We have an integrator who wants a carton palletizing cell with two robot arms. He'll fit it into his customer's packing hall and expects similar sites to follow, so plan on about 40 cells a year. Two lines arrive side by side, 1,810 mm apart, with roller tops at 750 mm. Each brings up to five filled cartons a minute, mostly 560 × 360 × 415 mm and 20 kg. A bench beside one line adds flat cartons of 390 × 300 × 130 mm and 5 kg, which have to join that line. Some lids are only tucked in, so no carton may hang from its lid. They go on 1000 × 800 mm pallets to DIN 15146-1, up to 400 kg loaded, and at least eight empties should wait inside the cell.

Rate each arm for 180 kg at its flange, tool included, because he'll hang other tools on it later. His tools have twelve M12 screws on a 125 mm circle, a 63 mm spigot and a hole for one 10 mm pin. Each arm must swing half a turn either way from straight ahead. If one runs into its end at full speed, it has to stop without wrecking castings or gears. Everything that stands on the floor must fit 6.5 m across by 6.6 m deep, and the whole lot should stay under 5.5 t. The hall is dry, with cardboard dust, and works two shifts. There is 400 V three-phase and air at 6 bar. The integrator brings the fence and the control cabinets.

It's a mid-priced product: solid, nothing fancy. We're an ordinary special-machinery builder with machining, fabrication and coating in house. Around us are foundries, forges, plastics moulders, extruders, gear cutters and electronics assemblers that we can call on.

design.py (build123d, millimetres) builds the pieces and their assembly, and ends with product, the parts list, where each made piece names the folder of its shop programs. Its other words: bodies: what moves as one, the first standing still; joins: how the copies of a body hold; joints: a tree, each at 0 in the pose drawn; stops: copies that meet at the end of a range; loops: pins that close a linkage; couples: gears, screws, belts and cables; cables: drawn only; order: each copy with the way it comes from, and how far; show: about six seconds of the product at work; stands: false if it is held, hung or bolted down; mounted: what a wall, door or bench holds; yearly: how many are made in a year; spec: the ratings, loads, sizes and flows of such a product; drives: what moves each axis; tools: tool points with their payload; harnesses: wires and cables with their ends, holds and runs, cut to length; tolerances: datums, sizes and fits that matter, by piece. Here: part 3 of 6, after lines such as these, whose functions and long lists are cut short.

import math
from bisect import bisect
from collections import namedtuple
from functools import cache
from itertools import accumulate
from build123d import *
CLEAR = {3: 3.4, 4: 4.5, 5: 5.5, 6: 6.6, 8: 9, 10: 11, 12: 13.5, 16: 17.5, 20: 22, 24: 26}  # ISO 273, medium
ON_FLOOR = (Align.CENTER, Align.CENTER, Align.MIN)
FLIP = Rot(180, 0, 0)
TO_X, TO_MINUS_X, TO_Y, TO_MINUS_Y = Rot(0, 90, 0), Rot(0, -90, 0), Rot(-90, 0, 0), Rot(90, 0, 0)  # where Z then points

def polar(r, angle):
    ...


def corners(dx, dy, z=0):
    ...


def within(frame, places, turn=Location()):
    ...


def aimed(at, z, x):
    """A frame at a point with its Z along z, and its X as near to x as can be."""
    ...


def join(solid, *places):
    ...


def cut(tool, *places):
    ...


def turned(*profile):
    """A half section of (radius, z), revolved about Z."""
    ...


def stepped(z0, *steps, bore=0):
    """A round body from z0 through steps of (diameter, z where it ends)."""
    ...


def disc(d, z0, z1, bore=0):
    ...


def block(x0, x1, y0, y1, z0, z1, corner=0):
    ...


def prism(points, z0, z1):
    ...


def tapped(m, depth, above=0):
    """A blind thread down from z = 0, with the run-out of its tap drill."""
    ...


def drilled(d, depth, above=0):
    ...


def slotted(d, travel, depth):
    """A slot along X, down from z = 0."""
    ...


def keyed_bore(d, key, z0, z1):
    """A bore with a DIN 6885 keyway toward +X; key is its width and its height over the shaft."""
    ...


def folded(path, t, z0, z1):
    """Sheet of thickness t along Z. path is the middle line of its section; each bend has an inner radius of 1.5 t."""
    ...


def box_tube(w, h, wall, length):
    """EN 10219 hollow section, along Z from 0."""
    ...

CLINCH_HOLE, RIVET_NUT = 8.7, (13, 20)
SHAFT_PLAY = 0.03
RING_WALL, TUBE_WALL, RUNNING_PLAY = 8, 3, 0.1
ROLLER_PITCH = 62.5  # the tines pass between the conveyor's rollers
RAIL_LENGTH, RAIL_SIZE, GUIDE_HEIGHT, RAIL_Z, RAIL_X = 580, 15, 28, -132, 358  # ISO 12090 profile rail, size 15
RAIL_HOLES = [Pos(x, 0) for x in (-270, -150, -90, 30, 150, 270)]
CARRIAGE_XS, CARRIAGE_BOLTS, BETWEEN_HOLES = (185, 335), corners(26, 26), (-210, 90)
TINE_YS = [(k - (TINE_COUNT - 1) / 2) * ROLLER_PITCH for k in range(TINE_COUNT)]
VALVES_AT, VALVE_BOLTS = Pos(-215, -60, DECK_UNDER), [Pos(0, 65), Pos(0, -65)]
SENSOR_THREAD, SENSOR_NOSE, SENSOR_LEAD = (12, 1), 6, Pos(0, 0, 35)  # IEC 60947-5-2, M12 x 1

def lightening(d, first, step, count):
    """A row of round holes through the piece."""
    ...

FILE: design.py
# ================================================================ Gearmotor (bought), the same at every conveyor drive
# Its shaft lies on -X and its motor hangs below the foot

GEAR_FOOT, GEAR_FOOT_T, GEAR_SHAFT, GEAR_REACH, GEAR_KEY, PULLEY_X, PULLEY_D = -75, 10, 25, 168, (8, 3), 150, 80
GEAR_BOLTS = corners(100, 190, GEAR_FOOT + GEAR_FOOT_T)
GEAR_GLAND, ENCODER_SOCKET = Pos(88, 0, -285) * FLIP, Pos(92, 27, -282) * FLIP
HOIST_SHAFT, HOIST_SHOULDER, HOIST_KEY, HOIST_HUB, HOIST_REACH = 35, 40, (10, 3), 60, 173


def make_gearmotor(shaft=GEAR_SHAFT, encoder=False):
    with BuildPart() as unit:
        join(block(-65, 65, -75, 75, GEAR_FOOT, 75, 12))
        join(block(-65, 65, -108, 108, GEAR_FOOT, GEAR_FOOT + GEAR_FOOT_T, 8))
        join(stepped(-420, (128, -412), (142, -320), (122, GEAR_FOOT)))
        join(block(58, 70, -1.5, 1.5, -320, -125), *(Rot(0, 0, angle) for angle in range(45, 316, 15)))
        join(block(55, 108, -42, 42, -270, -160, 6))
        join(drilled(20, 16), GEAR_GLAND)
        if encoder:
            join(drilled(12, 13), ENCODER_SOCKET)
        cut(stepped(-20, (100, 20), (shaft + 0.05, 66)), TO_MINUS_X)
        cut(drilled(CLEAR[8], GEAR_FOOT_T), *GEAR_BOLTS)
    return unit.part


def make_gearmotor_shaft():
    """Along Z, with its wheel in the gearbox."""
    with BuildPart() as shaft:
        join(stepped(-19.9, (99, 19.9), (GEAR_SHAFT - SHAFT_PLAY, GEAR_REACH)))
        join(block(8, GEAR_SHAFT / 2 + GEAR_KEY[1], -3.98, 3.98, GEAR_REACH - 38, GEAR_REACH - 2))
    return shaft.part


def make_hoist_motor_shaft():
    """The drum is held between its shoulder and an end washer."""
    half = (HOIST_KEY[0] - SHAFT_PLAY) / 2
    with BuildPart() as shaft:
        join(stepped(-19.9, (99, 19.9), (HOIST_SHOULDER - SHAFT_PLAY, PULLEY_X + PULLEY_BACK - EYE_PLATE_T), (HOIST_SHAFT - SHAFT_PLAY, HOIST_REACH)))
        join(block(12, HOIST_SHAFT / 2 + HOIST_KEY[1], -half, half, HOIST_REACH - 59, HOIST_REACH - 3))
        cut(drilled(12, 28), Pos(0, 0, HOIST_REACH))
    return shaft.part


def gearmotor_seat(frame, t, hole=8):
    """Cuts the opening for the motor and the holes for the foot."""
    cut(block(-76, 114, -76, 76, GEAR_FOOT - t, GEAR_FOOT, 30), frame)
    cut(disc(hole, -GEAR_FOOT_T - t, -GEAR_FOOT_T), *within(frame, GEAR_BOLTS))


PULLEY_HUB, PULLEY_HALF, PULLEY_BACK = 48, 18, -34
PULLEY_SET_SCREW = Pos(-PULLEY_HUB / 2, 0, PULLEY_BACK + 8) * TO_MINUS_X


def keyed_wheel(rim):
    with BuildPart() as wheel:
        join(rim)
        join(disc(PULLEY_HUB, PULLEY_BACK, -10))
        cut(keyed_bore(GEAR_SHAFT, GEAR_KEY, PULLEY_BACK, PULLEY_HALF))
        cut(drilled(6, 14, 1), PULLEY_SET_SCREW)
    return wheel.part


def make_drive_pulley():
    r, half = PULLEY_D / 2, PULLEY_HALF
    return keyed_wheel(turned((0, -half), (r - 1, -half), (r, 1 - half), (r, half - 1), (r - 1, half), (0, half)))


def make_set_screw():
    return drilled(6, (PULLEY_HUB - GEAR_SHAFT + SHAFT_PLAY) / 2)


def belt_loop(wheels, t, width):
    """A closed belt along Z that runs anticlockwise over wheels (x, y, radius); it lies with its back on those of negative radius."""
    with BuildPart() as belt:
        with BuildSketch():
            for grown, mode in ((t, Mode.ADD), (0, Mode.SUBTRACT)):
                rounds = [(Vector(x, y), r + grown if r > 0 else r - t + grown) for x, y, r in wheels]
                spans = []
                for (a, ra), (b, rb) in zip(rounds, rounds[1:] + rounds[:1]):
                    normal = (b - a).normalized().rotate(Axis.Z, -math.degrees(math.acos((ra - rb) / (b - a).length)))
                    spans.append((a + normal * ra, b + normal * rb))
                with BuildLine():
                    for (start, end), (onward, _) in zip(spans, spans[1:] + spans[:1]):
                        Line(start, end)
                        TangentArc(end, onward, tangent=(end - start).normalized())
                make_face(mode=mode)
        extrude(amount=width / 2, both=True)
    return belt.part


# ================================================================ Carton conveyors
# The origin lies on the floor under the first left leg; cartons run toward +Y. Long pieces are drawn as (x, height) along -Z

ROLLER_TOP, ROLLER_D, AXLE_FLAT, RAIL_T, RAIL_FLANGE = 750, 50, 10, 3, 40
ROLLER_Z = ROLLER_TOP - ROLLER_D / 2
ROLLER_YS = [(k - 0.5) * ROLLER_PITCH for k in range(46)]
SIDE_ROLLER_YS = ROLLER_YS[:14]
BED, SIDE_BED, BED_Y, SIDE_BED_Y = (-5, 495), (575, 1235), (-70, 2820), (-70, 820)
STAND_YS, LEG_SPAN, SIDE_LEG_X = (0, 680, 1640), 514, 1255
LEG, RUNG, TUBE_T, LEG_FOOT, STAND_TOP, TOP_BAR_T = 50, 40, 2, 125, 620, 10
RUNG_ZS = {"left": ((326, 545), (326, 545), (165,)), "right": ((250, 520), (250, 520), (165,))}
SIDE_RUNG_ZS = (150, 590)
COVER_POST, COVER_STUD, COVER_END, COVER_YS, STRIP_YS = 115, 12, 2190, (60, 1000, 2130), (110, 640)
COVER_Z = STAND_TOP + RAIL_T + COVER_POST
BOLT_OUT = 24  # from a rail's inner face to the holes in its flange
BELT_X, BELT_WIDTH, BELT_T, IDLER_D, RETURN_D = 22, 22, 3, 40, 60
BELT_NIP = 0.3  # a pressure pulley stands next to every roller, and presses the belt so far into it
BELT_UNDER = ROLLER_TOP - ROLLER_D - BELT_T + BELT_NIP
IDLER_STUD, BELT_TAKE_UP, BELT_LIFT = 15, 24, 6  # the pulleys are set in slots: to stretch the belt, and to press it on the rollers
IDLER_YS, RETURN_YS = range(125, 2750, 125), (ROLLER_YS[0], ROLLER_YS[-1])
KEEPER_YS, KEEPER_Z = [k * ROLLER_PITCH for k in (3, 13, 23, 33, 43)], 711
CRADLE_Y, CRADLE_FLOOR, CRADLE_T, CRADLE_BOLT_YS, CRADLE_BOLT_Z = (1696, 2270), 459, 4, (1900, 2230), 651
DRIVE_AT = Pos(BELT_X + PULLEY_X, 1810, CRADLE_FLOOR + CRADLE_T - GEAR_FOOT)
SNUBS = [(DRIVE_AT.position.Y + side * 76, BELT_UNDER - 1.5 * RETURN_D - BELT_T) for side in (-1, 1)]
HOLDER_YS = {side: [k * ROLLER_PITCH for k in gaps] for side, gaps in (("left", (1, 12, 21, 32)), ("right", (21, 33)))}
POST_ZS, GUIDE_IN, GUIDE_Z, GUIDE_D, GUIDE_CLIP = (655, 688), 70, 800, 12, 2.5
SENSOR_YS = {side: [k * ROLLER_PITCH for k in gaps] for side, gaps in (("left", (0, 27)), ("right", (0, 10, 12, 22)))}
# The barrier that faces the pusher has reflector foil on the pusher's plate
REFLECTOR_YS, SIDE_REFLECTOR_YS, BEAM_Z = {"left": SENSOR_YS["left"], "right": SENSOR_YS["right"][3:]}, SENSOR_YS["right"][0:3:2], 838
# The side bed runs in three zones, as the pusher's blades take two gaps: first roller, motor roller, last roller
SIDE_ZONES, CORD_ROWS, CORD_ROOT, CORD_D = ((0, 2, 5), (6, 8, 10), (11, 12, 13)), (14, 27), 39, 5
BRACE = (LEG / 2, 190, 860)  # start past the third stand's middle, its height there, and the run
ALONG_Y = aimed((0, 0, 0), (0, -1, 0), (1, 0, 0))
ACROSS = aimed((0, 0, 0), (1, 0, 0), (0, 1, 0))  # for pieces drawn as (y, height)
# One cable tray serves everywhere: its high wall lies on x = 0 and it runs along Y. Its floor ends early, where cables drop out
CABLE_TRAY, CABLE_TRAY_T, CABLE_TRAY_SPAN, CABLE_DROP = (60, 30, 56), 2, (-30, 1670), 130  # width, low wall, high wall
CABLE_TRAY_BOLTS, CABLE_TRAY_ANCHORS = [Pos(-CABLE_TRAY_T, y, 46) * TO_MINUS_X for y in STAND_YS], [Pos(-14, y, CABLE_TRAY_T) for y in (150, 1350)]
CABLE_TIE_YS, BED_TRAY, TIE_BRIDGE = range(0, 1501, 300), Pos(-LEG / 2, 0, 539), (40, 12, 6)
RAIL_TIE_YS, SIDE_TIE_YS, END_STOP_TIE = (2700, 2380, 2060), (230, 590), (50, 690)  # holes for cable ties
PICK_Y = 40 * ROLLER_PITCH
TINE_WAY, COMB_TOOTH = (24, ROLLER_Z + 1), (26, ROLLER_TOP + 18)  # width and floor of the notches that clear the tines by 10; width and top of the teeth beside the last rollers
CARTON, FLAT_CARTON = (360, 560, 415), (300, 390, 130)


def both_ways(ys, span):
    """Holes at these places and at their mirror images, so that one rail serves either side."""
    return sorted({*ys, *(sum(span) - y for y in ys)})


def roller_rail(span, t, flange, foot, axle, flat, rollers):
    """An angle with its inner face on x = 0 and its flange toward -X, notched for the flats of drop-in rollers."""
    join(folded([(-t / 2, axle + 9), (-t / 2, foot + t / 2), (-flange, foot + t / 2)], t, -span[1], -span[0]), ALONG_Y)
    cut(block(-t, 0, -flat / 2 - 0.15, flat / 2 + 0.15, axle - flat / 2, axle + 10), *(Pos(0, y) for y in rollers))


def web_holes(tool, ys, *zs):
    cut(tool, *(Pos(0, y, z) * ACROSS for y in ys for z in zs))


def tine_way():
    wide, floor = TINE_WAY
    return block(-wide / 2, wide / 2, floor, ROLLER_TOP, -RAIL_T, RAIL_T, 3)


def make_drive_rail():
    """The left rail, which carries the belt."""
    with BuildPart() as rail:
        roller_rail(BED_Y, RAIL_T, RAIL_FLANGE, STAND_TOP, ROLLER_Z, AXLE_FLAT, ROLLER_YS)
        for m, ys in ((8, STAND_YS), (6, COVER_YS + RAIL_TIE_YS)):
            cut(disc(CLEAR[m], STAND_TOP, STAND_TOP + RAIL_T), *(Pos(-BOLT_OUT, y) for y in ys))
        web_holes(Rot(0, 0, 90) * slotted(CLEAR[8], BELT_LIFT, RAIL_T), IDLER_YS, BELT_UNDER - IDLER_D / 2)
        web_holes(slotted(CLEAR[8], BELT_TAKE_UP, RAIL_T), RETURN_YS[:1], BELT_UNDER - RETURN_D / 2)
        web_holes(drilled(CLEAR[8], RAIL_T), RETURN_YS[1:], BELT_UNDER - RETURN_D / 2)
        web_holes(drilled(CLEAR[6], RAIL_T), KEEPER_YS, KEEPER_Z)
        web_holes(drilled(CLEAR[8], RAIL_T), CRADLE_BOLT_YS, CRADLE_BOLT_Z)
        web_holes(tine_way(), [PICK_Y + y for y in TINE_YS], 0)
    return rail.part


def make_conveyor_rail():
    """The right rail, which lies end for end."""
    def far(ys):
        return {sum(BED_Y) - y for y in ys}

    with BuildPart() as rail:
        roller_rail(BED_Y, RAIL_T, RAIL_FLANGE, STAND_TOP, ROLLER_Z, AXLE_FLAT, ROLLER_YS)
        cut(disc(CLEAR[8], STAND_TOP, STAND_TOP + RAIL_T), *(Pos(-BOLT_OUT, y) for y in far(STAND_YS)))
        web_holes(drilled(CLEAR[6], RAIL_T), far(y for side in HOLDER_YS for y in HOLDER_YS[side] + REFLECTOR_YS[side]), *POST_ZS)
        web_holes(drilled(CLEAR[8], RAIL_T), far(CRADLE_BOLT_YS), CRADLE_BOLT_Z)
        web_holes(tine_way(), far(PICK_Y + y for y in TINE_YS), 0)
    return rail.part


def make_axle_keeper():
    """It goes over the axles' ends, so that the belt cannot lift a roller. Beyond the cover its teeth guide the carton."""
    half = AXLE_FLAT / 2 + 0.15
    with BuildPart() as keeper:
        join(block(ROLLER_YS[0] - 20, ROLLER_YS[-1] + 20, KEEPER_Z - 11, ROLLER_Z + 9, 0, RAIL_T, 3))
        join(block(-COMB_TOOTH[0] / 2, COMB_TOOTH[0] / 2, ROLLER_Z, COMB_TOOTH[1], 0, RAIL_T, 5), *(Pos(y, 0) for y in ROLLER_YS if y > COVER_END))
        cut(tine_way(), *(Pos(PICK_Y + y, 0) for y in TINE_YS))
        cut(block(-half, half, -half, half, 0, RAIL_T), *(Pos(y, ROLLER_Z) for y in ROLLER_YS))
        cut(disc(CLEAR[6], 0, RAIL_T), *(Pos(y, KEEPER_Z) for y in KEEPER_YS))
    return keeper.part


def make_side_rail():
    with BuildPart() as rail:
        roller_rail(SIDE_BED_Y, RAIL_T, RAIL_FLANGE, STAND_TOP, ROLLER_Z, AXLE_FLAT, SIDE_ROLLER_YS)
        for m, ys in ((8, STAND_YS[:2]), (6, STRIP_YS + SIDE_TIE_YS)):
            cut(disc(CLEAR[m], STAND_TOP, STAND_TOP + RAIL_T), *(Pos(-BOLT_OUT, y) for y in both_ways(ys, SIDE_BED_Y)))
        web_holes(drilled(CLEAR[6], RAIL_T), both_ways(SIDE_REFLECTOR_YS, SIDE_BED_Y), *POST_ZS)
    return rail.part


def axle_d(flat):
    return round(1.2 * flat)


def make_roller(d, wall, gap, flat, rows=(), root=0, wide=0, head=0):
    """Along Z between rails that stand gap apart: the tube with its bearing cartridges. It has grooves for round belts,
    or a head with two sprockets, whose teeth are drawn as grooves"""
    start = rows[-1] + wide / 2 + 3 if rows else 3
    with BuildPart() as roller:
        join(disc(d, start if head else 3, gap - 3))
        chamfer(roller.edges().filter_by(GeomType.CIRCLE), 3)
        if head:
            join(disc(head, 3, start))
        for z in rows:
            cut(disc(d, z - wide / 2 - 0.2, z + wide / 2 + 0.2, bore=root))
        cut(stepped(0, (axle_d(flat) + RUNNING_PLAY, start + 20), (d - 2 * wall, gap - 23), (axle_d(flat) + RUNNING_PLAY, gap)))
    return roller.part


def make_roller_axle(gap, flat, motor=0):
    """It may carry a motor with gears, so long."""
    d = axle_d(flat)
    with BuildPart() as axle:
        join(stepped(0.5, (d + 6, 2.8), (d, gap - 2.8), (d + 6, gap - 0.5)))
        join(block(-flat / 2, flat / 2, -flat / 2, flat / 2, 0, 10), Pos(0, 0, -9), Pos(0, 0, gap - 1))
        if motor:
            join(disc(ROLLER_D - 6, 60, 60 + motor))
    return axle.part


def make_round_belt():
    """Drawn square"""
    return belt_loop([(y, ROLLER_Z, CORD_ROOT / 2) for y in (0, ROLLER_PITCH)], CORD_D, CORD_D)


def make_rail_cover():
    top = COVER_Z + RAIL_T / 2
    with BuildPart() as cover:
        join(folded([(0, top), (-85, top), (-85, STAND_TOP - 10)], RAIL_T, -COVER_END, -BED_Y[0]), ALONG_Y)
        cut(disc(CLEAR[6], COVER_Z, COVER_Z + RAIL_T), *(Pos(-BOLT_OUT, y) for y in COVER_YS))
        cut(disc(36, COVER_Z, COVER_Z + RAIL_T), *(Pos(-44, y) for y in (820, 935, 1065, 1180, 1480, 1595, 1725, 1840)))
        cut(drilled(CLEAR[6], 10), *(Pos(-80, y, z) * TO_X for y in {*SENSOR_YS["left"], *SENSOR_YS["right"]} for z in POST_ZS))
    return cover.part


def make_guide_strip():
    """It is pushed on the cover's inner edge, and guides the cartons."""
    with BuildPart() as strip:
        join(block(-12, 2, COVER_Z - 3, COVER_Z + 22, -COVER_END, -BED_Y[0], 2), ALONG_Y)
        cut(block(-12, 0, COVER_Z, COVER_Z + RAIL_T, -COVER_END, -BED_Y[0]), ALONG_Y)
    return strip.part


def make_cover_end():
    return block(-85 - RAIL_T / 2, -RAIL_T - 2, STAND_TOP - 10, COVER_Z + RAIL_T, 0, RAIL_T, 7)


def make_gap_strip():
    with BuildPart() as strip:
        join(block(-68, 0, *SIDE_BED_Y, 0, RAIL_T, 3))
        cut(disc(CLEAR[6], 0, RAIL_T), *(Pos(-BOLT_OUT, y) for y in STRIP_YS))
    return strip.part


def make_edge_strip():
    with BuildPart() as strip:
        add(make_gap_strip())
        lightening(28, (-46, 0), (0, 2 * ROLLER_PITCH), 7)
        cut(block(-12, 5, -23, 23, 0, RAIL_T, 2), *(Pos(0, sum(SIDE_BED_Y) - y) for y in SIDE_REFLECTOR_YS))
    return strip.part


PICK_SENSOR = Pos(sum(BED) / 2, ROLLER_TOP + 12) * FLIP  # in the end stop


def make_end_stop():
    with BuildPart() as stop:
        join(block(BED[0] - RAIL_FLANGE, BED[1] + RAIL_FLANGE, STAND_TOP, ROLLER_TOP + 26, 0, 6, 4))
        cut(drilled(SENSOR_THREAD[0], 6), PICK_SENSOR)
        cut(disc(CLEAR[6], 0, 6), *(Pos(*END_STOP_TIE) * Pos(0, z) for z in (-7, 7)))
    return stop.part


def make_side_stop():
    return block(BED[1] + RAIL_FLANGE + 2, SIDE_BED[1] + RAIL_FLANGE, STAND_TOP, ROLLER_TOP + 85, 0, 6, 4)


def make_leg():
    with BuildPart() as leg:
        add(box_tube(LEG, LEG, TUBE_T, STAND_TOP - TOP_BAR_T - LEG_FOOT))
        cut(drilled(CLEAR[6], LEG + CABLE_TRAY_T), Pos(0, 0, -LEG_FOOT) * BED_TRAY * CABLE_TRAY_BOLTS[0])
    return leg.part


def make_cable_tray():
    (wide, low, high), (start, end), t = CABLE_TRAY, CABLE_TRAY_SPAN, CABLE_TRAY_T
    with BuildPart() as tray:
        join(folded([(-t / 2, high), (-t / 2, t / 2), (t / 2 - wide, t / 2), (t / 2 - wide, low)], t, -end, -start), ALONG_Y)
        cut(block(5 * t - wide, -5 * t, end - CABLE_DROP, end + 10, 0, t, 8))
        cut(block(-2, 2, -5, 5, 0, t), *(Pos(side * 10 - wide / 2, y) for side in (-1, 1) for y in CABLE_TIE_YS))
        cut(drilled(CLEAR[6], t), *CABLE_TRAY_BOLTS, *CABLE_TRAY_ANCHORS)
    return tray.part


def make_tie_bridge():
    """The cable lies along X."""
    long, wide, high = TIE_BRIDGE
    with BuildPart() as bridge:
        Box(long, wide, high, align=ON_FLOOR)
        cut(block(-5, 5, -wide, wide, high / 3, 2 * high / 3))  # the tie's slot
    return bridge.part


def make_rung():
    return box_tube(RUNG, RUNG, TUBE_T, LEG_SPAN - LEG)


def make_side_rung():
    return box_tube(RUNG, RUNG, TUBE_T, SIDE_LEG_X - LEG_SPAN - LEG)


def make_shelf_bearer():
    """Two of them carry the pusher's shelf, from the apron to the second stand"""
    return box_tube(RUNG, RUNG, TUBE_T, STAND_YS[1] - RUNG - RAIL_T)


def top_bar(x0, x1, bed):
    with BuildPart() as bar:
        join(block(x0, x1, -LEG / 2, LEG / 2, -TOP_BAR_T, 0))
        cut(drilled(8, TOP_BAR_T), Pos(bed[0] - BOLT_OUT, 0), Pos(bed[1] + BOLT_OUT, 0))
    return bar.part


def make_top_bar():
    return top_bar(BED[0] - 45, LEG_SPAN + LEG / 2, BED)


def make_side_top_bar():
    return top_bar(LEG_SPAN + LEG / 2, SIDE_LEG_X + LEG / 2, SIDE_BED)


def make_gusset():
    return prism([(0, 0), (110, 0), (110, 10), (10, 110), (0, 110)], -2, 2)


BRACE_SIZE = 25
BRACE_ANGLE = math.degrees(math.atan2(STAND_TOP - BRACE[1], BRACE[2]))
BRACE_LENGTH = math.hypot(STAND_TOP - BRACE[1], BRACE[2]) - 45
BRACE_BOLT, BRACE_XS = BRACE_LENGTH - 36, (BED[0] - 13, BED[1] + 27)


def make_brace():
    """Along Z, mitred where it meets the leg."""
    with BuildPart() as brace:
        join(box_tube(BRACE_SIZE, BRACE_SIZE, TUBE_T, BRACE_LENGTH + 20), Pos(0, 0, -20))
        split(bisect_by=Plane(Rot(0, -BRACE_ANGLE, 0)))
        cut(disc(CLEAR[8], -BRACE_SIZE, BRACE_SIZE), Pos(0, 0, BRACE_BOLT) * TO_Y)
    return brace.part


BRACE_LUG_HOLE = Pos(BRACE[0] - BRACE[2], BRACE[1] - STAND_TOP) * Pos(*polar(BRACE_BOLT, BRACE_ANGLE))


def make_brace_lug():
    with BuildPart() as tab:
        join(block(-90, 0, -70, 0, 0, 4, 3))
        cut(disc(CLEAR[8], 0, 4), BRACE_LUG_HOLE)
    return tab.part


def make_leg_insert():
    inner = LEG / 2 - TUBE_T
    with BuildPart() as insert:
        join(block(-LEG / 2, LEG / 2, -LEG / 2, LEG / 2, -6, 0, 4))
        join(block(-inner, inner, -inner, inner, 0, 35, 4))
        Hole(8)
    return insert.part


FOOT_LUG_T = 4
FOOT_LUG = Pos(61, 0, FOOT_LUG_T)


def make_levelling_foot():
    with BuildPart() as foot:
        join(turned((0, 0), (40, 0), (40, 12), (34, 18), (13, 24), (13, 44), (8, 44), (8, LEG_FOOT + 45), (0, LEG_FOOT + 45)))
        join(block(0, 76, -14, 14, 0, FOOT_LUG_T, 13))
        cut(drilled(CLEAR[12], FOOT_LUG_T), FOOT_LUG)
    return foot.part


def make_drive_cradle():
    left, right, floor = BED[0] + CRADLE_T / 2, BED[1] - CRADLE_T / 2, CRADLE_FLOOR + CRADLE_T / 2
    with BuildPart() as cradle:
        join(folded([(left, CRADLE_BOLT_Z + 10), (left, floor), (right, floor), (right, CRADLE_BOLT_Z + 10)], CRADLE_T, -CRADLE_Y[1], -CRADLE_Y[0]), ALONG_Y)
        cut(block(CRADLE_BOLT_YS[0] + 20, CRADLE_BOLT_YS[1] - 40, 630, 700, -50, 550, 6), ACROSS)
        gearmotor_seat(DRIVE_AT, CRADLE_T, CLEAR[8])
        cut(disc(CLEAR[8], -50, 550), *(Pos(0, y, CRADLE_BOLT_Z) * TO_X for y in CRADLE_BOLT_YS))
        cut(disc(CLEAR[8], -50, 50), *(Pos(0, y, z) * TO_X for y, z in SNUBS))
    return cradle.part


def make_idler(d):
    """Flanged ball-bearing pulley; the belt's middle is z = 0."""
    half = BELT_WIDTH / 2 + 0.2
    return stepped(-14, (d + 4, -half), (d, half), (d + 4, 14), bore=12 + RUNNING_PLAY)


def make_idler_stud(wall=0):
    """wall is what stands inside the rail there."""
    middle = BELT_X - BED[0] - wall
    return stepped(-IDLER_STUD, (8, 0), (24, middle - 14.1), (12, middle + 14.1), (18, middle + 18))

def make_drive_belt():
    ends = [(y, BELT_UNDER - RETURN_D / 2, RETURN_D / 2) for y in RETURN_YS]
    snubs = [(y, z, -RETURN_D / 2) for y, z in SNUBS]
    return belt_loop([ends[0], snubs[0], (DRIVE_AT.position.Y, DRIVE_AT.position.Z, PULLEY_D / 2), snubs[1], ends[1]], BELT_T, BELT_WIDTH)


def post(top):
    """The upright of a bracket that is screwed to a face at x = 0 and stands on its +X side."""
    join(block(0, 6, -13, 13, POST_ZS[0] - 14, top))
    cut(disc(CLEAR[6], 0, 6), *(Pos(0, 0, z) * TO_X for z in POST_ZS))


def make_guide_holder():
    """Its clip grips the rod from behind, and stays 3.5 back from the face that guides the cartons."""
    with BuildPart() as holder:
        post(GUIDE_Z + 30)
        join(disc(12, -GUIDE_IN, 22), Pos(0, 0, GUIDE_Z + 14) * TO_X)
        join(block(-GUIDE_IN - GUIDE_CLIP, 14 - GUIDE_IN, -20, 20, GUIDE_Z - 12, GUIDE_Z + 24, 2))
        cut(disc(GUIDE_D, -30, 30), Pos(-GUIDE_IN, 0, GUIDE_Z) * TO_Y)
    return holder.part


GUIDE_RODS = {"left": (-90, 2050), "right": (1280, 2170)}
GUIDE_LEAD_IN, GUIDE_FLARE, GUIDE_BEND = 190, 30, 40  # length, angle and radius of the end that steers cartons from the side bed


def make_long_guide_rod():
    return disc(GUIDE_D, *GUIDE_RODS["left"])


def make_short_guide_rod():
    start, end = GUIDE_RODS["right"]
    centre = Axis((GUIDE_BEND, 0, start), (0, -1, 0))
    with BuildPart() as rod:
        with BuildSketch(Plane.XY.offset(start)):
            Circle(GUIDE_D / 2)
        revolve(axis=centre, revolution_arc=GUIDE_FLARE)
        join(disc(GUIDE_D, start, end))
        join(disc(GUIDE_D, start - GUIDE_LEAD_IN, start).rotate(centre, GUIDE_FLARE))
    return rod.part


SENSOR_SOCKET = Pos(24, 0, 770) * FLIP


def make_light_barrier():
    with BuildPart() as sensor:
        post(860)
        join(block(6, 52, -10, 10, 782, 852, 3))
        join(drilled(12, 13), SENSOR_SOCKET)
        cut(block(-7, 7, -12, 12, 0, 7, 5), Pos(0, 0, BEAM_Z) * ACROSS)  # the window before its lenses
    return sensor.part


def make_reflector():
    with BuildPart() as reflector:
        post(BEAM_Z)
        join(block(-20, 20, -25, 25, -3, 6, 3), Pos(0, 0, BEAM_Z) * ACROSS)
    return reflector.part


def make_carton(size):
    with BuildPart() as carton:
        Box(*size, align=ON_FLOOR)
        fillet(carton.edges(), 3)
    return carton.part


# ---------------------------------------------------------------- Cross pusher under the side bed

PUSHER_X, PUSHER_STROKE, PUSHER_TOP, BLADE_YS, BLADE_T = 1172, 610, 860, (5 * ROLLER_PITCH, 10 * ROLLER_PITCH), 10
APRON_X, APRON_Z, SHELF_TOP, SHELF_T = (600, 1200), (295, 565), 370, 8
APRON_MIDDLE, APRON_PAD_T, PAD_BOLTS = Pos(880, RUNG / 2), 8, [Pos(x, 0) for x in (-11, 11)]
APRON_PADS, APRON_PLATE_AT = [APRON_MIDDLE * Pos(side * 157, 0, 510) * TO_MINUS_Y for side in (-1, 1)], APRON_MIDDLE * Pos(0, 0, 467) * TO_MINUS_Y
APRON_BOLTS = [at * Pos(0, 30) for at in APRON_PADS]
APRON_HOLES = [Pos(x, RUNG / 2, z) * TO_MINUS_Y for x in (1130, 1175) for z in (395, 460, 485)]
AXIS_Y, AXIS_Z, AXIS_SIZE, AXIS_TOP, PUSHER_BEAM_T, BEARER_XS = 100, SHELF_TOP - GEAR_FOOT, 80, 526, 12, (700, 1100)
SLED_X, SLED_BOLTS, BLADE_BOLTS, BLADE_STEM = (-155, 45), corners(64, 50), (-50, 50), (18, 58)
# A belt axis has its origin on its middle line, under the sled's screws at the start of the stroke, which runs toward -X
BeltAxis = namedtuple("BeltAxis", "stroke length drive height sled bolts slots", defaults=[[]])  # the screws in round holes, and those in slots
AXIS_FOOT_T, AXIS_SLOT_TRAVEL = 10, 6
PUSHER_AXIS = BeltAxis(PUSHER_STROKE, 1072, Pos(-287, PULLEY_X) * Rot(0, 0, 90), -GEAR_FOOT, AXIS_TOP - AXIS_Z, within(Pos(-272, 0), corners(520, 104)))
PUSHER_AT, BEARER_Z = Pos(PUSHER_X, AXIS_Y, AXIS_Z), SHELF_TOP - SHELF_T - RUNG / 2


def make_pusher_apron():
    y = RUNG / 2 + RAIL_T / 2
    with BuildPart() as apron:
        join(folded([(APRON_X[0], -25), (APRON_X[0], y), (APRON_X[1], y), (APRON_X[1], -25)], RAIL_T, *APRON_Z))
        join(block(APRON_X[0] + 14, APRON_X[1] - 14, RUNG / 2, RUNG / 2 + RAIL_T, APRON_Z[1], STAND_TOP - 20))
        cut(block(-7, 7, 385, 545, -50, 0, 6), APRON_MIDDLE * TO_MINUS_Y)
        cut(drilled(CLEAR[8], RAIL_T), *APRON_BOLTS, *(pad * at for pad in APRON_PADS for at in PAD_BOLTS))
        cut(drilled(CLEAR[6], RAIL_T), *APRON_HOLES)
    return apron.part


def make_apron_rib():
    with BuildPart() as rib:
        join(folded([(-28, 0), (-28, -26), (28, -26), (28, 0)], RAIL_T, 375, APRON_Z[1]))
        cut(disc(14, 0, 40), Pos(0, 0, 410) * TO_MINUS_Y)
    return rib.part


def make_apron_pad():
    with BuildPart() as pad:
        join(block(-22, 22, -20, 20, 0, APRON_PAD_T, 3))
        cut(disc(CLEAR[8], 0, APRON_PAD_T), *PAD_BOLTS)
    return pad.part


def make_apron_plate():
    """It bridges the apron's slot, before the drive head."""
    with BuildPart() as plate:
        join(prism([(-45, -32, 5), (45, -32, 5), (22, 102, 3), (-22, 102, 3)], 0, APRON_PAD_T))
        cut(disc(CLEAR[12], 0, APRON_PAD_T))
        cut(slotted(14, 50, APRON_PAD_T), Pos(0, 58, APRON_PAD_T) * Rot(0, 0, 90))
    return plate.part


def make_pusher_shelf():
    with BuildPart() as shelf:
        join(block(APRON_X[0] + 8, APRON_X[1] - 8, RUNG / 2 + RAIL_T, 400, SHELF_TOP - SHELF_T, SHELF_TOP))
        gearmotor_seat(PUSHER_AT * PUSHER_AXIS.drive, SHELF_T)
        cut(drilled(8, 100), *within(PUSHER_AT, PUSHER_AXIS.bolts))
    return shelf.part


def limit_socket(a):
    """Where the leads of both limit switches come out."""
    return Pos(a.drive.position.X - 335, AXIS_SIZE / 2 + 12, -15) * TO_Y


def make_belt_axis(a):
    """In the drive head, which may stand anywhere along the profile, two idlers lead the belt's return strand round the drive pulley."""
    half, x0, x1 = AXIS_SIZE / 2, SLED_X[0] - a.stroke, SLED_X[1]
    with BuildPart() as axis:
        join(block(-half, half, -half, half, -a.length, x1 + 9, 6), ACROSS)
        join(block(-70, 70, -half - 4, half + 4, 4 - a.height, 20, 4), Pos(a.drive.position.X, 0))
        join(disc(76, 65, PULLEY_X - half), a.drive * TO_MINUS_X)
        join(drilled(12, 13), limit_socket(a))
        for x, y in {(at.position.X, abs(at.position.Y)) for at in a.bolts + a.slots}:
            join(block(x - 45, x + 45, -y - 12, y + 12, -a.height, AXIS_FOOT_T - a.height))
            join(block(max(x - 45, -a.length), min(x + 45, x1 + 9), -26, 26, -a.height, 0))
        cut(block(x0, x1, -26, 26, 22, 34))
        cut(block(x0, x1, -12, 12, 22, half))
        cut(disc(34, 60, GEAR_REACH + 2), a.drive * TO_MINUS_X)
        cut(disc(CLEAR[8], -a.height, AXIS_FOOT_T - a.height), *a.bolts)
        for at in a.slots:
            cut(slotted(CLEAR[8], AXIS_SLOT_TRAVEL, AXIS_FOOT_T), at * Pos(0, 0, AXIS_FOOT_T - a.height))
    return axis.part


def make_belt_axis_sled(a):
    with BuildPart() as sled:
        join(block(*SLED_X, -25.95, 25.95, 22.05, 33.95))
        join(block(*SLED_X, -11.5, 11.5, 30, a.sled))
        join(block(*SLED_X, -40, 40, AXIS_SIZE / 2 + 1, a.sled))
        cut(disc(8, a.sled - 14, a.sled), *SLED_BOLTS)
    return sled.part


def make_pusher_beam():
    with BuildPart() as beam:
        join(block(-60, 60, AXIS_Y - 45, BLADE_YS[1] + 20, 0, PUSHER_BEAM_T))
        cut(disc(CLEAR[8], 0, PUSHER_BEAM_T), *within(Pos(0, AXIS_Y), SLED_BOLTS))
    return beam.part


def make_pusher_blade():
    (front, back), foot, chin, top = BLADE_STEM, AXIS_TOP + PUSHER_BEAM_T, ROLLER_TOP + 12, PUSHER_TOP - RAIL_T
    with BuildPart() as blade:
        join(prism([(front, foot), (back, foot), (back, top), (-back, top), (-back, chin, 4), (front, chin, 8)], -BLADE_T / 2, BLADE_T / 2), TO_MINUS_Y)
        cut(tapped(5, 10), *(Pos(x, 0, top) for x in BLADE_BOLTS))
    return blade.part


def make_pusher_plate():
    top = PUSHER_TOP - RAIL_T / 2
    with BuildPart() as plate:
        join(folded([(60, top), (-68, top), (-68, ROLLER_TOP + 12)], RAIL_T, -740, -5), ALONG_Y)
        cut(drilled(CLEAR[5], RAIL_T), *(Pos(x, y, PUSHER_TOP) for x in BLADE_BOLTS for y in BLADE_YS))
    return plate.part


# ================================================================ Pallet lanes
# A lane's origin lies on the floor under its middle. It carries pallets of up to 400 kg.
# A chain loop leads from each roller to the next

LANE_XS, LANE_Y, LANE_SPAN, LANE_GAP = [-500 + k * 1385 for k in (-1, 0, 1)], 4460, (-1400, 1400), 890
LANE_TOP, LANE_ROLLER_D, LANE_FLAT, LANE_T, LANE_FOOT, LANE_FLANGE, LANE_OUT = 300, 80, 17, 4, 200, 55, 38
LANE_AXLE = LANE_TOP - LANE_ROLLER_D / 2
CHAIN_PITCH, CHAIN_HEIGHT, CHAIN_WIDTH, SPROCKET_D, CHAIN_ROWS = 12.7, 12, 16, 37, (13, 32)  # ISO 606 08B-1, on 12 teeth
LANE_PITCH, DRIVE_SLANT = 13 * CHAIN_PITCH, 13.5 * CHAIN_PITCH  # loops of 38 links, and of 52 at the drive
LANE_ROLLER_YS, LANE_GAP_YS = [LANE_PITCH * k for k in range(-8, 9)], [LANE_PITCH * (k + 0.5) for k in range(-8, 8)]
GUARD_YS, SLIDE_YS = ([LANE_GAP_YS[k] for k in gaps] for gaps in ((1, 5, 10, 13), (0, 2, 4)))
# The side guides steer a loaded pallet with 600 N. They stand on welded posts, each over a tie that keeps the rails from twisting
LANE_TIE, LANE_TIE_YS, GUIDE_POST = (8, 50), (-1270, 216, 1270), (25, 12)
LANE_GUIDE_YS, LANE_HALF, GUARD_TOP = LANE_TIE_YS[1:], LANE_GAP / 2 + LANE_FLANGE, LANE_TOP - 3
LANE_DRIVE_GAPS, LANE_DRIVE_Z = (6, 12, 9), LANE_AXLE - round(math.sqrt(DRIVE_SLANT**2 - (LANE_PITCH / 2) ** 2))
LANE_DRIVE, MOTOR_PLATE_T, MOTOR_PLATE_HALF, MOTOR_PLATE_YS = Pos(CHAIN_ROWS[0] - PULLEY_X, 0, LANE_DRIVE_Z) * Rot(0, 180, 0), 8, 115, (-95, 95)
TAKE_UP = LANE_FOOT - MOTOR_PLATE_T + GEAR_FOOT - LANE_DRIVE_Z  # shim washers over the gearmotor's foot; more of them tighten the chain
# A sensor 136 before each stop slows the lane from 0.4 to 0.08 m/s. Should it fail, two buffers on a ribbed plate take the loaded pallet's 32 J
LANE_STOP_T, LANE_STOP_TOP, STOP_RIB, RAIL_HORN = 8, 325, (32, 8), (35, 60, 290)  # a horn's length at its top and at its foot, and its top
LANE_BUFFER, LANE_BUFFERS = (50, 30), [Pos(x, 320) * FLIP for x in (-350, 350)]
SENSOR_TAB_T, PALLET_SENSOR = 6, Pos(0, LANE_TIE_YS[0] + 36, 284) * FLIP
# The middle lane carries empty pallets only. Its stop holds them 8 behind the other lanes' buffers, which they must pass sideways
MAGAZINE_STOP_T, MAGAZINE_STOP_LIP, MAGAZINE_STOP_TOP = 6, LANE_BUFFER[1] + 8, 316
BEAM, BEAM_X, BEAM_YS, BRACKET_XS = (80, 140, 4), (-2410, 1410), (3100, 4370, 5620), (-2255, -1110, 670, 1255)
HOOD_X, HOOD_HALF, HOOD_Z, HOOD_YS = (-405, -58), 290, (345, 534), {"left": 26, "right": -65}  # from the rail, and from the drive
HOOD_POST, HOOD_BOLTS = Pos(-285, 0, HOOD_Z[1] + 1), [Pos(45, y) for y in (-30, 30)]
DUCT_X, DUCT_Y, DUCT_Z, DUCT_LEG, BRACKET_T = (885, 1105), (2030, 2860), (240, 410), 50, 6
BRACKET_ANCHOR, DUCT_ANCHOR = Pos(0, -55, BRACKET_T), Pos(0, -28, BRACKET_T)
BRACKET_SLOTS = [Pos(x, -BRACKET_T, LANE_FOOT - BEAM[1] / 2) * TO_MINUS_Y * Rot(0, 0, 90) for x in (-45, 45)]  # the lanes are levelled in them
# Trays behind the cross beams lead to one on the floor under the right lane, which ends at the floor outlet under the cable duct
BEAM_TRAYS, FLOOR_TRAYS = ([first * Pos(0, k * (CABLE_TRAY_SPAN[1] - CABLE_TRAY_SPAN[0] + 2)) for k in range(2)] for first in (Pos(-2375, BEAM[0] / 2, 65) * Rot(0, 0, -90), Pos(1080, 2280)))
BEAM_BRIDGES = [[Pos(x, BEAM_YS[0] - BEAM[0], LANE_FOOT - BEAM[1]) * FLIP for x in (-150, 190, 550, 850)],
                [aimed((LANE_XS[2] + 260, BEAM_YS[1] + BEAM[0] / 2, 125), (0, 1, 0), (-1, 0, 0))], []]
MOTOR_TIE_X = -222
PALLET = (800, 1000, 144)  # DIN 15146-1
STACK_Y, LOADING_Y = (LANE_Y + LANE_SPAN[0] + stop + PALLET[1] / 2 for stop in (MAGAZINE_STOP_LIP, LANE_BUFFER[1]))  # a pallet at the front of the middle lane, and of the others
PALLET_SPOTS = ((0, LOADING_Y), (0, 5325), (1, 5130), (2, LOADING_Y), (2, 5325))  # lane, y
# The cross transfer: a bar on a belt axis pushes the pallet that the magazine has set down over slide bars to the left or the right lane.
# It changes sides under the lifted stack
SLIDE_BAR, SLIDE_TOP, TRANSFER_BAR, TRANSFER_FOOT_T, TRANSFER_NOW = (20, 12), LANE_TOP - 2, 1050, 8, 365
SLIDE_POST, LANES_APART = SLIDE_TOP - SLIDE_BAR[1] - LANE_FOOT - LANE_T, LANE_XS[1] - LANE_XS[0] - LANE_GAP
TRANSFER_BOLTS = within(Pos(-1033, 0), corners(2210, 28))  # the foot by the drive head locates the axis; the far foot is slotted along it
TRANSFER_AXIS = BeltAxis(LANE_XS[2] - LANE_XS[0] - PALLET[0] - RUNG, 2120, Pos(-1500, PULLEY_X) * Rot(0, 0, 90) * Rot(-90, 0, 0), 60, 62, TRANSFER_BOLTS[:2], TRANSFER_BOLTS[2:])
TRANSFER_AT = Pos(LANE_XS[0] + (PALLET[0] + RUNG) / 2, BEAM_YS[0] - BEAM[0] - 12, LANE_FOOT + TRANSFER_AXIS.height) * Rot(0, 0, 180)


def flange_ys():
    """The holes in a lane rail's flange, by their screws."""
    plates = [LANE_GAP_YS[gap] + y for gap in LANE_DRIVE_GAPS for y in MOTOR_PLATE_YS]
    return {6: both_ways(SLIDE_YS, LANE_SPAN) + GUARD_YS, 8: both_ways([y - LANE_Y for y in BEAM_YS], LANE_SPAN) + plates}


def make_lane_rail():
    short, long, top = RAIL_HORN
    with BuildPart() as rail:
        roller_rail(LANE_SPAN, LANE_T, LANE_FLANGE, LANE_FOOT, LANE_AXLE, LANE_FLAT, LANE_ROLLER_YS)
        for end, inward in zip(LANE_SPAN, (1, -1)):
            join(prism([(end, LANE_AXLE), (end + inward * long, LANE_AXLE), (end + inward * short, top, 10), (end, top)], -LANE_T, 0), ACROSS)
        for m, ys in flange_ys().items():
            cut(disc(CLEAR[m], LANE_FOOT, LANE_FOOT + LANE_T), *(Pos(-LANE_OUT, y) for y in ys))
    return rail.part


def make_lane_tie():
    t, high = LANE_TIE
    return block(-LANE_HALF, LANE_HALF, -t / 2, t / 2, LANE_FOOT - high, LANE_FOOT)


def make_guide_post():
    with BuildPart() as upright:
        Box(*GUIDE_POST, COVER_POST, align=ON_FLOOR)
        cut(tapped(6, 12), Pos(0, 0, COVER_POST))
    return upright.part


def make_lane_stop():
    r = LANE_BUFFER[0] / 2
    with BuildPart() as stop:
        join(block(-LANE_HALF, LANE_HALF, LANE_FOOT, LANE_STOP_TOP, 0, LANE_STOP_T, 4))
        join(block(-r - 5, r + 5, -r, r, -LANE_STOP_T, 0, 10), *LANE_BUFFERS)
        cut(drilled(10, LANE_STOP_T), *LANE_BUFFERS)
    return stop.part


def make_stop_rib():
    deep, t = STOP_RIB
    return block(-LANE_GAP / 2, LANE_GAP / 2, LANE_SPAN[0], LANE_SPAN[0] + deep, RAIL_HORN[2] - t, RAIL_HORN[2])


def make_lane_buffer():
    r, high = LANE_BUFFER[0] / 2, LANE_BUFFER[1]
    return turned((0, -LANE_STOP_T), (5, -LANE_STOP_T), (5, 0), (r, 0), (r, high - 8), (r - 6, high), (0, high))


def make_magazine_stop():
    back, top = LANE_SPAN[0] - MAGAZINE_STOP_T / 2, MAGAZINE_STOP_TOP - MAGAZINE_STOP_T / 2
    return folded([(back, LANE_FOOT), (back, top), (LANE_SPAN[0] + MAGAZINE_STOP_LIP, top)], MAGAZINE_STOP_T, 5 - LANE_HALF, LANE_HALF - 5)


def make_sensor_tab():
    """On a lane's end tie; its sensor looks up between two rollers at the pallet's middle board"""
    _, y, z = PALLET_SENSOR.position
    back, top = LANE_TIE_YS[0] + (LANE_TIE[0] + SENSOR_TAB_T) / 2, z + SENSOR_TAB_T / 2
    with BuildPart() as tab:
        join(folded([(back, LANE_FOOT - 35), (back, top), (y + 16, top)], SENSOR_TAB_T, -15, 15), ACROSS)
        cut(drilled(SENSOR_THREAD[0], SENSOR_TAB_T), PALLET_SENSOR)
    return tab.part


LANE_COVER_Z = LANE_FOOT + LANE_T + COVER_POST


def lane_cover(ys):
    """Its middle is y = 0."""
    top, middle = LANE_COVER_Z + RAIL_T / 2, (ys[0] + ys[-1]) / 2
    with BuildPart() as cover:
        join(folded([(42, top), (-56, top), (-56, LANE_AXLE + 30)], RAIL_T, middle - LANE_SPAN[1], LANE_SPAN[1] - middle), ALONG_Y)
        cut(prism([(42, 0), (12, 0), (42, 110)], -400, 400), Pos(0, middle - LANE_SPAN[1]), Pos(0, LANE_SPAN[1] - middle) * FLIP)  # leads a pallet in
        cut(disc(CLEAR[6], LANE_COVER_Z, LANE_COVER_Z + RAIL_T), *(Pos(-LANE_OUT, y - middle) for y in ys))
    return cover.part


def make_lane_cover():
    return lane_cover(both_ways(LANE_TIE_YS, LANE_SPAN))


def make_lane_guide():
    return lane_cover(LANE_GUIDE_YS)


def make_chain_guard():
    """It stands 3.5 over the middle lane's chains, and 3 under a pallet that slides across."""
    top, foot, half = GUARD_TOP - RAIL_T / 2, LANE_FOOT + LANE_T + RAIL_T / 2, LANE_SPAN[1] - MAGAZINE_STOP_LIP - 2
    with BuildPart() as guard:
        join(folded([(41, top), (-12, top), (-12, foot), (-LANE_FLANGE, foot)], RAIL_T, -half, half), ALONG_Y)
        cut(block(-LANE_FLANGE, 0, -GUIDE_POST[1] - 2, GUIDE_POST[1] + 2, LANE_FOOT, foot + 20), *(Pos(0, y) for y in LANE_GUIDE_YS))
        for y in (y for ys in flange_ys().values() for y in ys):
            cut(disc(CLEAR[6] if y in GUARD_YS else 16, LANE_FOOT, LANE_AXLE), Pos(-LANE_OUT, y))
    return guard.part


def chain_loop(*drive):
    """Drawn as a band"""
    spots = [(-LANE_PITCH / 2, LANE_AXLE), *drive, (LANE_PITCH / 2, LANE_AXLE)]
    return belt_loop([(y, z, SPROCKET_D / 2) for y, z in spots], CHAIN_HEIGHT, CHAIN_WIDTH)


def make_lane_chain():
    return chain_loop()


def make_drive_chain():
    return chain_loop((0, LANE_DRIVE_Z))


SPROCKET_TIPS = SPROCKET_D + 16


def make_drive_sprocket():
    half = CHAIN_WIDTH / 2 + 0.2
    return keyed_wheel(stepped(-12, (SPROCKET_TIPS, -half), (SPROCKET_D, half), (SPROCKET_TIPS, 12)))


def make_motor_plate():
    """It is screwed under the rail's flange."""
    with BuildPart() as plate:
        join(block(HOOD_POST.position.X - 12, -10, -MOTOR_PLATE_HALF, MOTOR_PLATE_HALF, LANE_FOOT - MOTOR_PLATE_T, LANE_FOOT, 6))
        gearmotor_seat(Pos(0, 0, TAKE_UP) * LANE_DRIVE, MOTOR_PLATE_T)
        cut(disc(8, 0, LANE_FOOT), *(Pos(-LANE_OUT, y) for y in MOTOR_PLATE_YS))
        cut(disc(CLEAR[8], 0, LANE_FOOT), *(Pos(MOTOR_TIE_X, y) for y in MOTOR_PLATE_YS))
    return plate.part


def make_shim_washers():
    return disc(24, 0, TAKE_UP, bore=CLEAR[8])


def beam_frame(y):
    return Pos(BEAM_X[0], y, LANE_FOOT - BEAM[1] / 2) * ACROSS


def make_cross_beam():
    front = BEAM_YS[0] - BEAM[0]
    threads = [Pos(x + side * (LANE_GAP / 2 + LANE_OUT), front, LANE_FOOT) for x in LANE_XS for side in (-1, 1)]
    threads += within(TRANSFER_AT, TRANSFER_BOLTS, Pos(0, 0, -TRANSFER_AXIS.height))
    with BuildPart() as beam:
        add(box_tube(*BEAM, BEAM_X[1] - BEAM_X[0]))
        cut(drilled(8, 2 * BEAM[2]), *within(beam_frame(front).inverse(), threads))
        cut(drilled(RIVET_NUT[0], BRACKET_T + RIVET_NUT[1]), *(beam_frame(BEAM[0] / 2).inverse() * Pos(x, 0) * at for x in BRACKET_XS for at in BRACKET_SLOTS))
        cut(drilled(6, 2 * BEAM[2]), *(beam_frame(0).inverse() * tray * at for tray in BEAM_TRAYS for at in CABLE_TRAY_BOLTS))
    return beam.part


def make_floor_bracket():
    """Its back lies on y = 0."""
    mid = BRACKET_T / 2
    with BuildPart() as bracket:
        join(folded([(-mid, LANE_FOOT - 10), (-mid, mid), (-90, mid)], BRACKET_T, -75, 75), ACROSS)
        cut(drilled(CLEAR[16], BRACKET_T), BRACKET_ANCHOR)
        cut(slotted(CLEAR[10], 24, BRACKET_T), *BRACKET_SLOTS)
        cut(drilled(CLEAR[10], BRACKET_T), *(at * Pos(up, 0) for at in BRACKET_SLOTS for up in (-40, 40)))
    return bracket.part


def make_bracket_rib():
    """Drawn as (y, height), clear of the bracket's bend."""
    t, top = BRACKET_T, LANE_FOOT - 15
    return prism([(-88, t), (-3 * t, t), (-t, 3 * t), (-t, top), (-3 * t, top), (-88, 3 * t)], 0, t)


def make_slide_bar():
    (wide, high), half = SLIDE_BAR, LANES_APART / 2
    with BuildPart() as bar:
        join(block(16 - half, half - 16, -wide / 2, wide / 2, -high, 0))
        cut(turned((0, -high), (CLEAR[6] / 2, -high), (CLEAR[6] / 2, -8), (5.5, -6.7), (5.5, 0), (0, 0)), Pos(LANE_OUT - half, 0), Pos(half - LANE_OUT, 0))
    return bar.part


def make_transfer_bar():
    return box_tube(RUNG, RUNG, RAIL_T, TRANSFER_BAR)


def make_transfer_foot():
    with BuildPart() as foot:
        join(block(-45, 45, -40, 40, 0, TRANSFER_FOOT_T, 4))
        with Locations(SLED_BOLTS):
            Hole(CLEAR[8] / 2)
    return foot.part


def hood(x, y, z):
    return ALONG_Y * folded([(x[0], z[0]), (x[0], z[1]), (x[1], z[1]), (x[1], z[0])], 2, -y[1], -y[0])


def make_drive_hood():
    with BuildPart() as cover:
        add(hood(HOOD_X, (-HOOD_HALF, HOOD_HALF), HOOD_Z))
        cut(block(-90, 90, HOOD_Z[0] + 50, HOOD_Z[0] + 80, HOOD_X[1] - 5, HOOD_X[1] + 5, 8), *(Pos(0, y) * ACROSS for y in (-130, 130)))
        cut(drilled(CLEAR[6], 2), *within(HOOD_POST, HOOD_BOLTS))
    return cover.part


def make_hood_end():
    with BuildPart() as end:
        join(block(HOOD_X[0] - 1, HOOD_X[1] + 1, HOOD_Z[0], HOOD_Z[1] + 1, 0, 2, 4))
        cut(block(-60, 60, -20, 20, 0, 2, 8), Pos(sum(HOOD_X) / 2, sum(HOOD_Z) / 2))
    return end.part


def make_hood_post():
    with BuildPart() as stay:
        join(folded([(0, LANE_FOOT - HOOD_POST.position.Z), (0, -5), (70, -5)], 6, -50, 50), ALONG_Y)
        cut(drilled(6, 10), *HOOD_BOLTS)
    return stay.part


def make_cable_duct():
    with BuildPart() as duct:
        add(hood(DUCT_X, DUCT_Y, DUCT_Z))
        cut(block(-8, 8, -60, 60, DUCT_Z[1] - 5, DUCT_Z[1] + 5, 7), Pos(DUCT_X[0] + 60, DUCT_Y[0] + 280))
    return duct.part


def make_duct_end():
    left, knee, right, (low, top) = DUCT_X[0] - 1, DUCT_X[0] + DUCT_LEG, DUCT_X[1] + 1, DUCT_Z
    return prism([(left, BRACKET_T), (knee, BRACKET_T), (knee, low, 10), (right, low), (right, top + 1, 4), (left, top + 1, 4)], 0, 4)


def make_duct_foot():
    with BuildPart() as foot:
        join(block(-50, 50, -52, 20, 0, BRACKET_T, 6))
        cut(drilled(CLEAR[16], BRACKET_T), DUCT_ANCHOR)
    return foot.part


def make_pallet():
    wide, long, high = PALLET
    bearers = [Pos(0, k * (long - 145) / 2) for k in (-1, 0, 1)]
    with BuildPart() as pallet:
        for x, board in ((-350, 100), (0, 145), (350, 100)):
            join(block(x - board / 2, x + board / 2, -long / 2, long / 2, 0, 22))
            join(block(x - board / 2, x + board / 2, -72.5, 72.5, 22, 100), *bearers)
        join(block(-wide / 2, wide / 2, -72.5, 72.5, 100, 122), *bearers)
        for x, board in ((-327.5, 145), (-164, 100), (0, 145), (164, 100), (327.5, 145)):
            join(block(x - board / 2, x + board / 2, -long / 2, long / 2, 122, high))
    return pallet.part


# ================================================================ Pallet magazine
# The origin lies on the floor under the middle of the wall's front face

MAGAZINE_Y, MAGAZINE_HEIGHT, POST, POST_X, PANEL_HEIGHT, PANEL_T, FOOT_PLATE_T = 4530, 1905, 100, 745, 300, 3, 12
POST_ANCHORS, POST_BRIDGES = 170, [aimed((-POST_X, POST / 2, z), (0, 1, 0), (0, 0, -1)) for z in (1400, 1100, 700, 320)]  # for cable ties
PANEL_ZS = [MAGAZINE_HEIGHT - 5 - k * PANEL_HEIGHT for k in (4, 3, 2, 1)]
LIFT, LIFT_RAIL_X, LIFT_RAIL_Z, LIFT_CARRIAGE_ZS, GUIDE_BAR_T = 200, 650, 965, (720, 1012), 25
UPRIGHT_T, UPRIGHT_Z, RIB_OUT = 10, (455, 1055), 29
# The uprights meet a stop block at each end of the lift, with 12 mm of rail to spare; the left blocks hold the limit switches
STOP_BLOCK, STOP_BOLTS = (40, 80, 45), [Pos(0, -25), Pos(0, 25)]
STOP_BLOCKS = [Pos(UPRIGHT_Z[0] - STOP_BLOCK[0] / 2 - LIFT_RAIL_Z, 0) * Rot(0, 0, 180), Pos(UPRIGHT_Z[1] + LIFT + STOP_BLOCK[0] / 2 - LIFT_RAIL_Z, 0)]
LIMIT_SWITCH, LIMIT_NOSE = Pos(STOP_BLOCK[0] / 2, 0, GUIDE_HEIGHT + UPRIGHT_T / 2) * TO_X, STOP_BLOCK[0] - 0.5
LIFT_FACE = -GUIDE_BAR_T - GUIDE_HEIGHT - UPRIGHT_T
LIFT_HALF, LIFT_TIE, LIFT_TIE_Z, LIFT_ARM, LIFT_ARM_X, LIFT_ARM_LENGTH = 700, (40, 60, 4), 965, (60, 100, 3), 580, 1050
# Two cheeks on each arm reach round the beam, and lead the full stack's 830 N m into its top and bottom, past its thin face
LIFT_ARM_Z, ARM_CHEEK_T, ARM_CHEEK_JAW, ARM_CHEEK_LENGTH = UPRIGHT_Z[0] + 10 + LIFT_ARM[1] / 2, 6, 35, 220
CLAW_Y, CLAW_Z, CLAW_HALF, CLAW_REACH, HANGER_T = STACK_Y - MAGAZINE_Y, 412, 335, 100, 8  # a stack of ten pallets stands clear of the hoist
CLAW_BRIDGES = {side: [aimed((side * 480, LIFT_FACE - BEAM[0] / 2, UPRIGHT_Z[0] + BEAM[1]), (0, 0, 1), (side, -0.8, 0)),
                       *(aimed((side * LIFT_ARM_X, y, LIFT_ARM_Z + LIFT_ARM[1] / 2), (0, 0, 1), (0, -1, 0)) for y in (-460, CLAW_Y + 230))] for side in (-1, 1)}  # for cable ties
CLAW_PIN, CLAW_BUSH, CLAW_SLEEVE, CLAW_GUIDES = (20, 140), (23, 25), (36, 60), [Pos(0, -110), Pos(0, 110)]  # diameters and lengths
HOIST_AT, HOIST_SHELF, HOIST_SHELF_T = Pos(PULLEY_X + 5, -128, 1750), (-95, 140, -120), 8
WALL_BEAM, HOIST_SHELF_LEG = (40, 140, 4), 220
WALL_BEAMS = [Pos(POST / 2 - POST_X, y + WALL_BEAM[0] / 2, top - WALL_BEAM[1] / 2) * ACROSS for y, top in ((0, PANEL_ZS[0]), (PANEL_T, PANEL_ZS[3] - 8))]
DRUM_RIM_D, EYE_PLATE_T, HOIST_BELT_T = 145, 6, 7
BELT_R = (PULLEY_D + HOIST_BELT_T + 1) / 2
DRUM_BOLT = Pos(*polar(56, 45))
LIFT_BOLT = Pos(HOIST_AT.position.X - PULLEY_X, LIFT_FACE - LIFT_TIE[0] / 2, LIFT_TIE_Z + 55) * TO_MINUS_X
TERMINAL_BOX, TERMINAL_BOX_AT = (540, 385, 120), Pos(-420, 0, 1757) * TO_MINUS_Y
TERMINAL_BOLTS = corners(440, 170)
TERMINAL_GLANDS = [Pos(x, -TERMINAL_BOX[1] / 2 - 16, 60) * TO_MINUS_Y for x in (200, 150, -60, -230)]  # hoist, encoder, valves, upper switch
TERMINAL_INLETS = [Pos(x, -57, -20) * FLIP for x in (-248, -212)]  # 400 V and control are plugged in from behind, through the wall
AIR_UNIT_AT, AIR_UNIT_BOLTS, AIR_UNIT_PORTS = Pos(-530, 0, 1400) * TO_MINUS_Y, [Pos(-30, 0), Pos(30, 0)], [Pos(0, 0, -14) * FLIP, Pos(25, -37, 28) * TO_MINUS_Y]
LIFT_VALVES = Pos(-330, LIFT_FACE - LIFT_TIE[0] / 2, LIFT_TIE_Z - LIFT_TIE[1] / 2) * Rot(0, 0, -90)
LIFT_TIE_AT = Pos(-LIFT_HALF, LIFT_FACE - LIFT_TIE[0] / 2, LIFT_TIE_Z) * ACROSS


def make_tube_plug(w, h, wall):
    with BuildPart() as plug:
        join(block(-w / 2, w / 2, -h / 2, h / 2, 0, 3, 2 * wall))
        join(block(wall - w / 2, w / 2 - wall, wall - h / 2, h / 2 - wall, -14, 0, wall))
        cut(block(wall + 2 - w / 2, w / 2 - wall - 2, wall + 2 - h / 2, h / 2 - wall - 2, -14, 0, 1))
    return plug.part


def make_magazine_post():
    return box_tube(POST, POST, 4, MAGAZINE_HEIGHT - FOOT_PLATE_T)


def make_foot_plate():
    with BuildPart() as plate:
        join(block(-70, 70, -115, 115, 0, FOOT_PLATE_T, 8))
        with GridLocations(1, POST_ANCHORS, 1, 2):
            Hole(CLEAR[16] / 2)
    return plate.part

def make_wall_panel():
    half, mid = POST_X - POST / 2, PANEL_T / 2
    with BuildPart() as panel:
        join(folded([(40, mid), (mid, mid), (mid, PANEL_HEIGHT - mid), (40, PANEL_HEIGHT - mid)], PANEL_T, -half, half), ACROSS)
        box, air = Pos(0, 0, -PANEL_ZS[3]) * TERMINAL_BOX_AT, Pos(0, 0, -PANEL_ZS[2]) * AIR_UNIT_AT
        cut(drilled(CLEAR[8], PANEL_T), *within(box, TERMINAL_BOLTS), *within(air, AIR_UNIT_BOLTS))
        cut(drilled(26, 22), *within(box, TERMINAL_INLETS), air * AIR_UNIT_PORTS[0])
    return panel.part


def make_wall_beam():
    return box_tube(*WALL_BEAM, 2 * POST_X - POST)


def make_guide_bar():
    half = POST_X - POST / 2 - LIFT_RAIL_X
    with BuildPart() as bar:
        join(block(STOP_BLOCKS[0].position.X - STOP_BLOCK[0] / 2, STOP_BLOCKS[1].position.X + STOP_BLOCK[0] / 2, -half, half, -GUIDE_BAR_T, 0))
        cut(tapped(4, 10), *RAIL_HOLES)
        cut(tapped(10, 18), *(at * bolt for at in STOP_BLOCKS for bolt in STOP_BOLTS))
    return bar.part


def make_stop_block():
    with BuildPart() as stop:
        Box(*STOP_BLOCK, align=ON_FLOOR)
        cut(disc(CLEAR[10], 0, STOP_BLOCK[2]), *STOP_BOLTS)
        cut(drilled(SENSOR_THREAD[0], STOP_BLOCK[0]), LIMIT_SWITCH)
    return stop.part


def make_lift_upright():
    with BuildPart() as upright:
        join(block(-40, 40, *UPRIGHT_Z, -UPRIGHT_T, 0))
        cut(drilled(CLEAR[4], UPRIGHT_T), *(Pos(0, z) * at for z in LIFT_CARRIAGE_ZS for at in CARRIAGE_BOLTS))
    return upright.part


def make_lift_rib():
    foot, top = UPRIGHT_Z[0] + BEAM[1], LIFT_TIE_Z - LIFT_TIE[1] / 2
    return prism([(8 - BEAM[0], foot), (0, foot), (0, top), (8 - LIFT_TIE[0], top), (8 - BEAM[0], LIFT_CARRIAGE_ZS[0] + 30)], -UPRIGHT_T / 2, UPRIGHT_T / 2)


def make_lift_beam():
    return box_tube(*BEAM, 2 * LIFT_HALF)


def make_lift_tie():
    with BuildPart() as tie:
        add(box_tube(*LIFT_TIE, 2 * LIFT_HALF))
        cut(disc(CLEAR[8], 0, LIFT_TIE[1]), *within(LIFT_TIE_AT.inverse() * LIFT_VALVES, VALVE_BOLTS))
    return tie.part


def make_belt_lug():
    """The bolt for the hoist belt's lower eye lies along Z; -X is down."""
    foot = LIFT_TIE_Z + LIFT_TIE[1] / 2 - LIFT_BOLT.position.Z
    with BuildPart() as plate:
        join(prism([(foot, -18), (18, -18, 12), (18, 18, 12), (foot, 18)], 0, EYE_PLATE_T))
        Hole(CLEAR[12] / 2)
    return plate.part


def make_hoist_drum():
    """The belt's upper eye hangs on a bolt through both rims."""
    rim = PULLEY_HALF + EYE_PLATE_T
    with BuildPart() as drum:
        join(stepped(PULLEY_BACK - EYE_PLATE_T, (HOIST_HUB, -rim), (DRUM_RIM_D, -PULLEY_HALF), (PULLEY_D, PULLEY_HALF), (DRUM_RIM_D, rim)))
        cut(keyed_bore(HOIST_SHAFT, HOIST_KEY, PULLEY_BACK - EYE_PLATE_T, rim))
        cut(disc(CLEAR[12], -rim, rim), DRUM_BOLT)
    return drum.part


def make_belt_sleeve():
    return disc(18, -PULLEY_HALF, PULLEY_HALF, bore=12.5)


def make_lift_arm():
    return box_tube(*LIFT_ARM, LIFT_ARM_LENGTH)
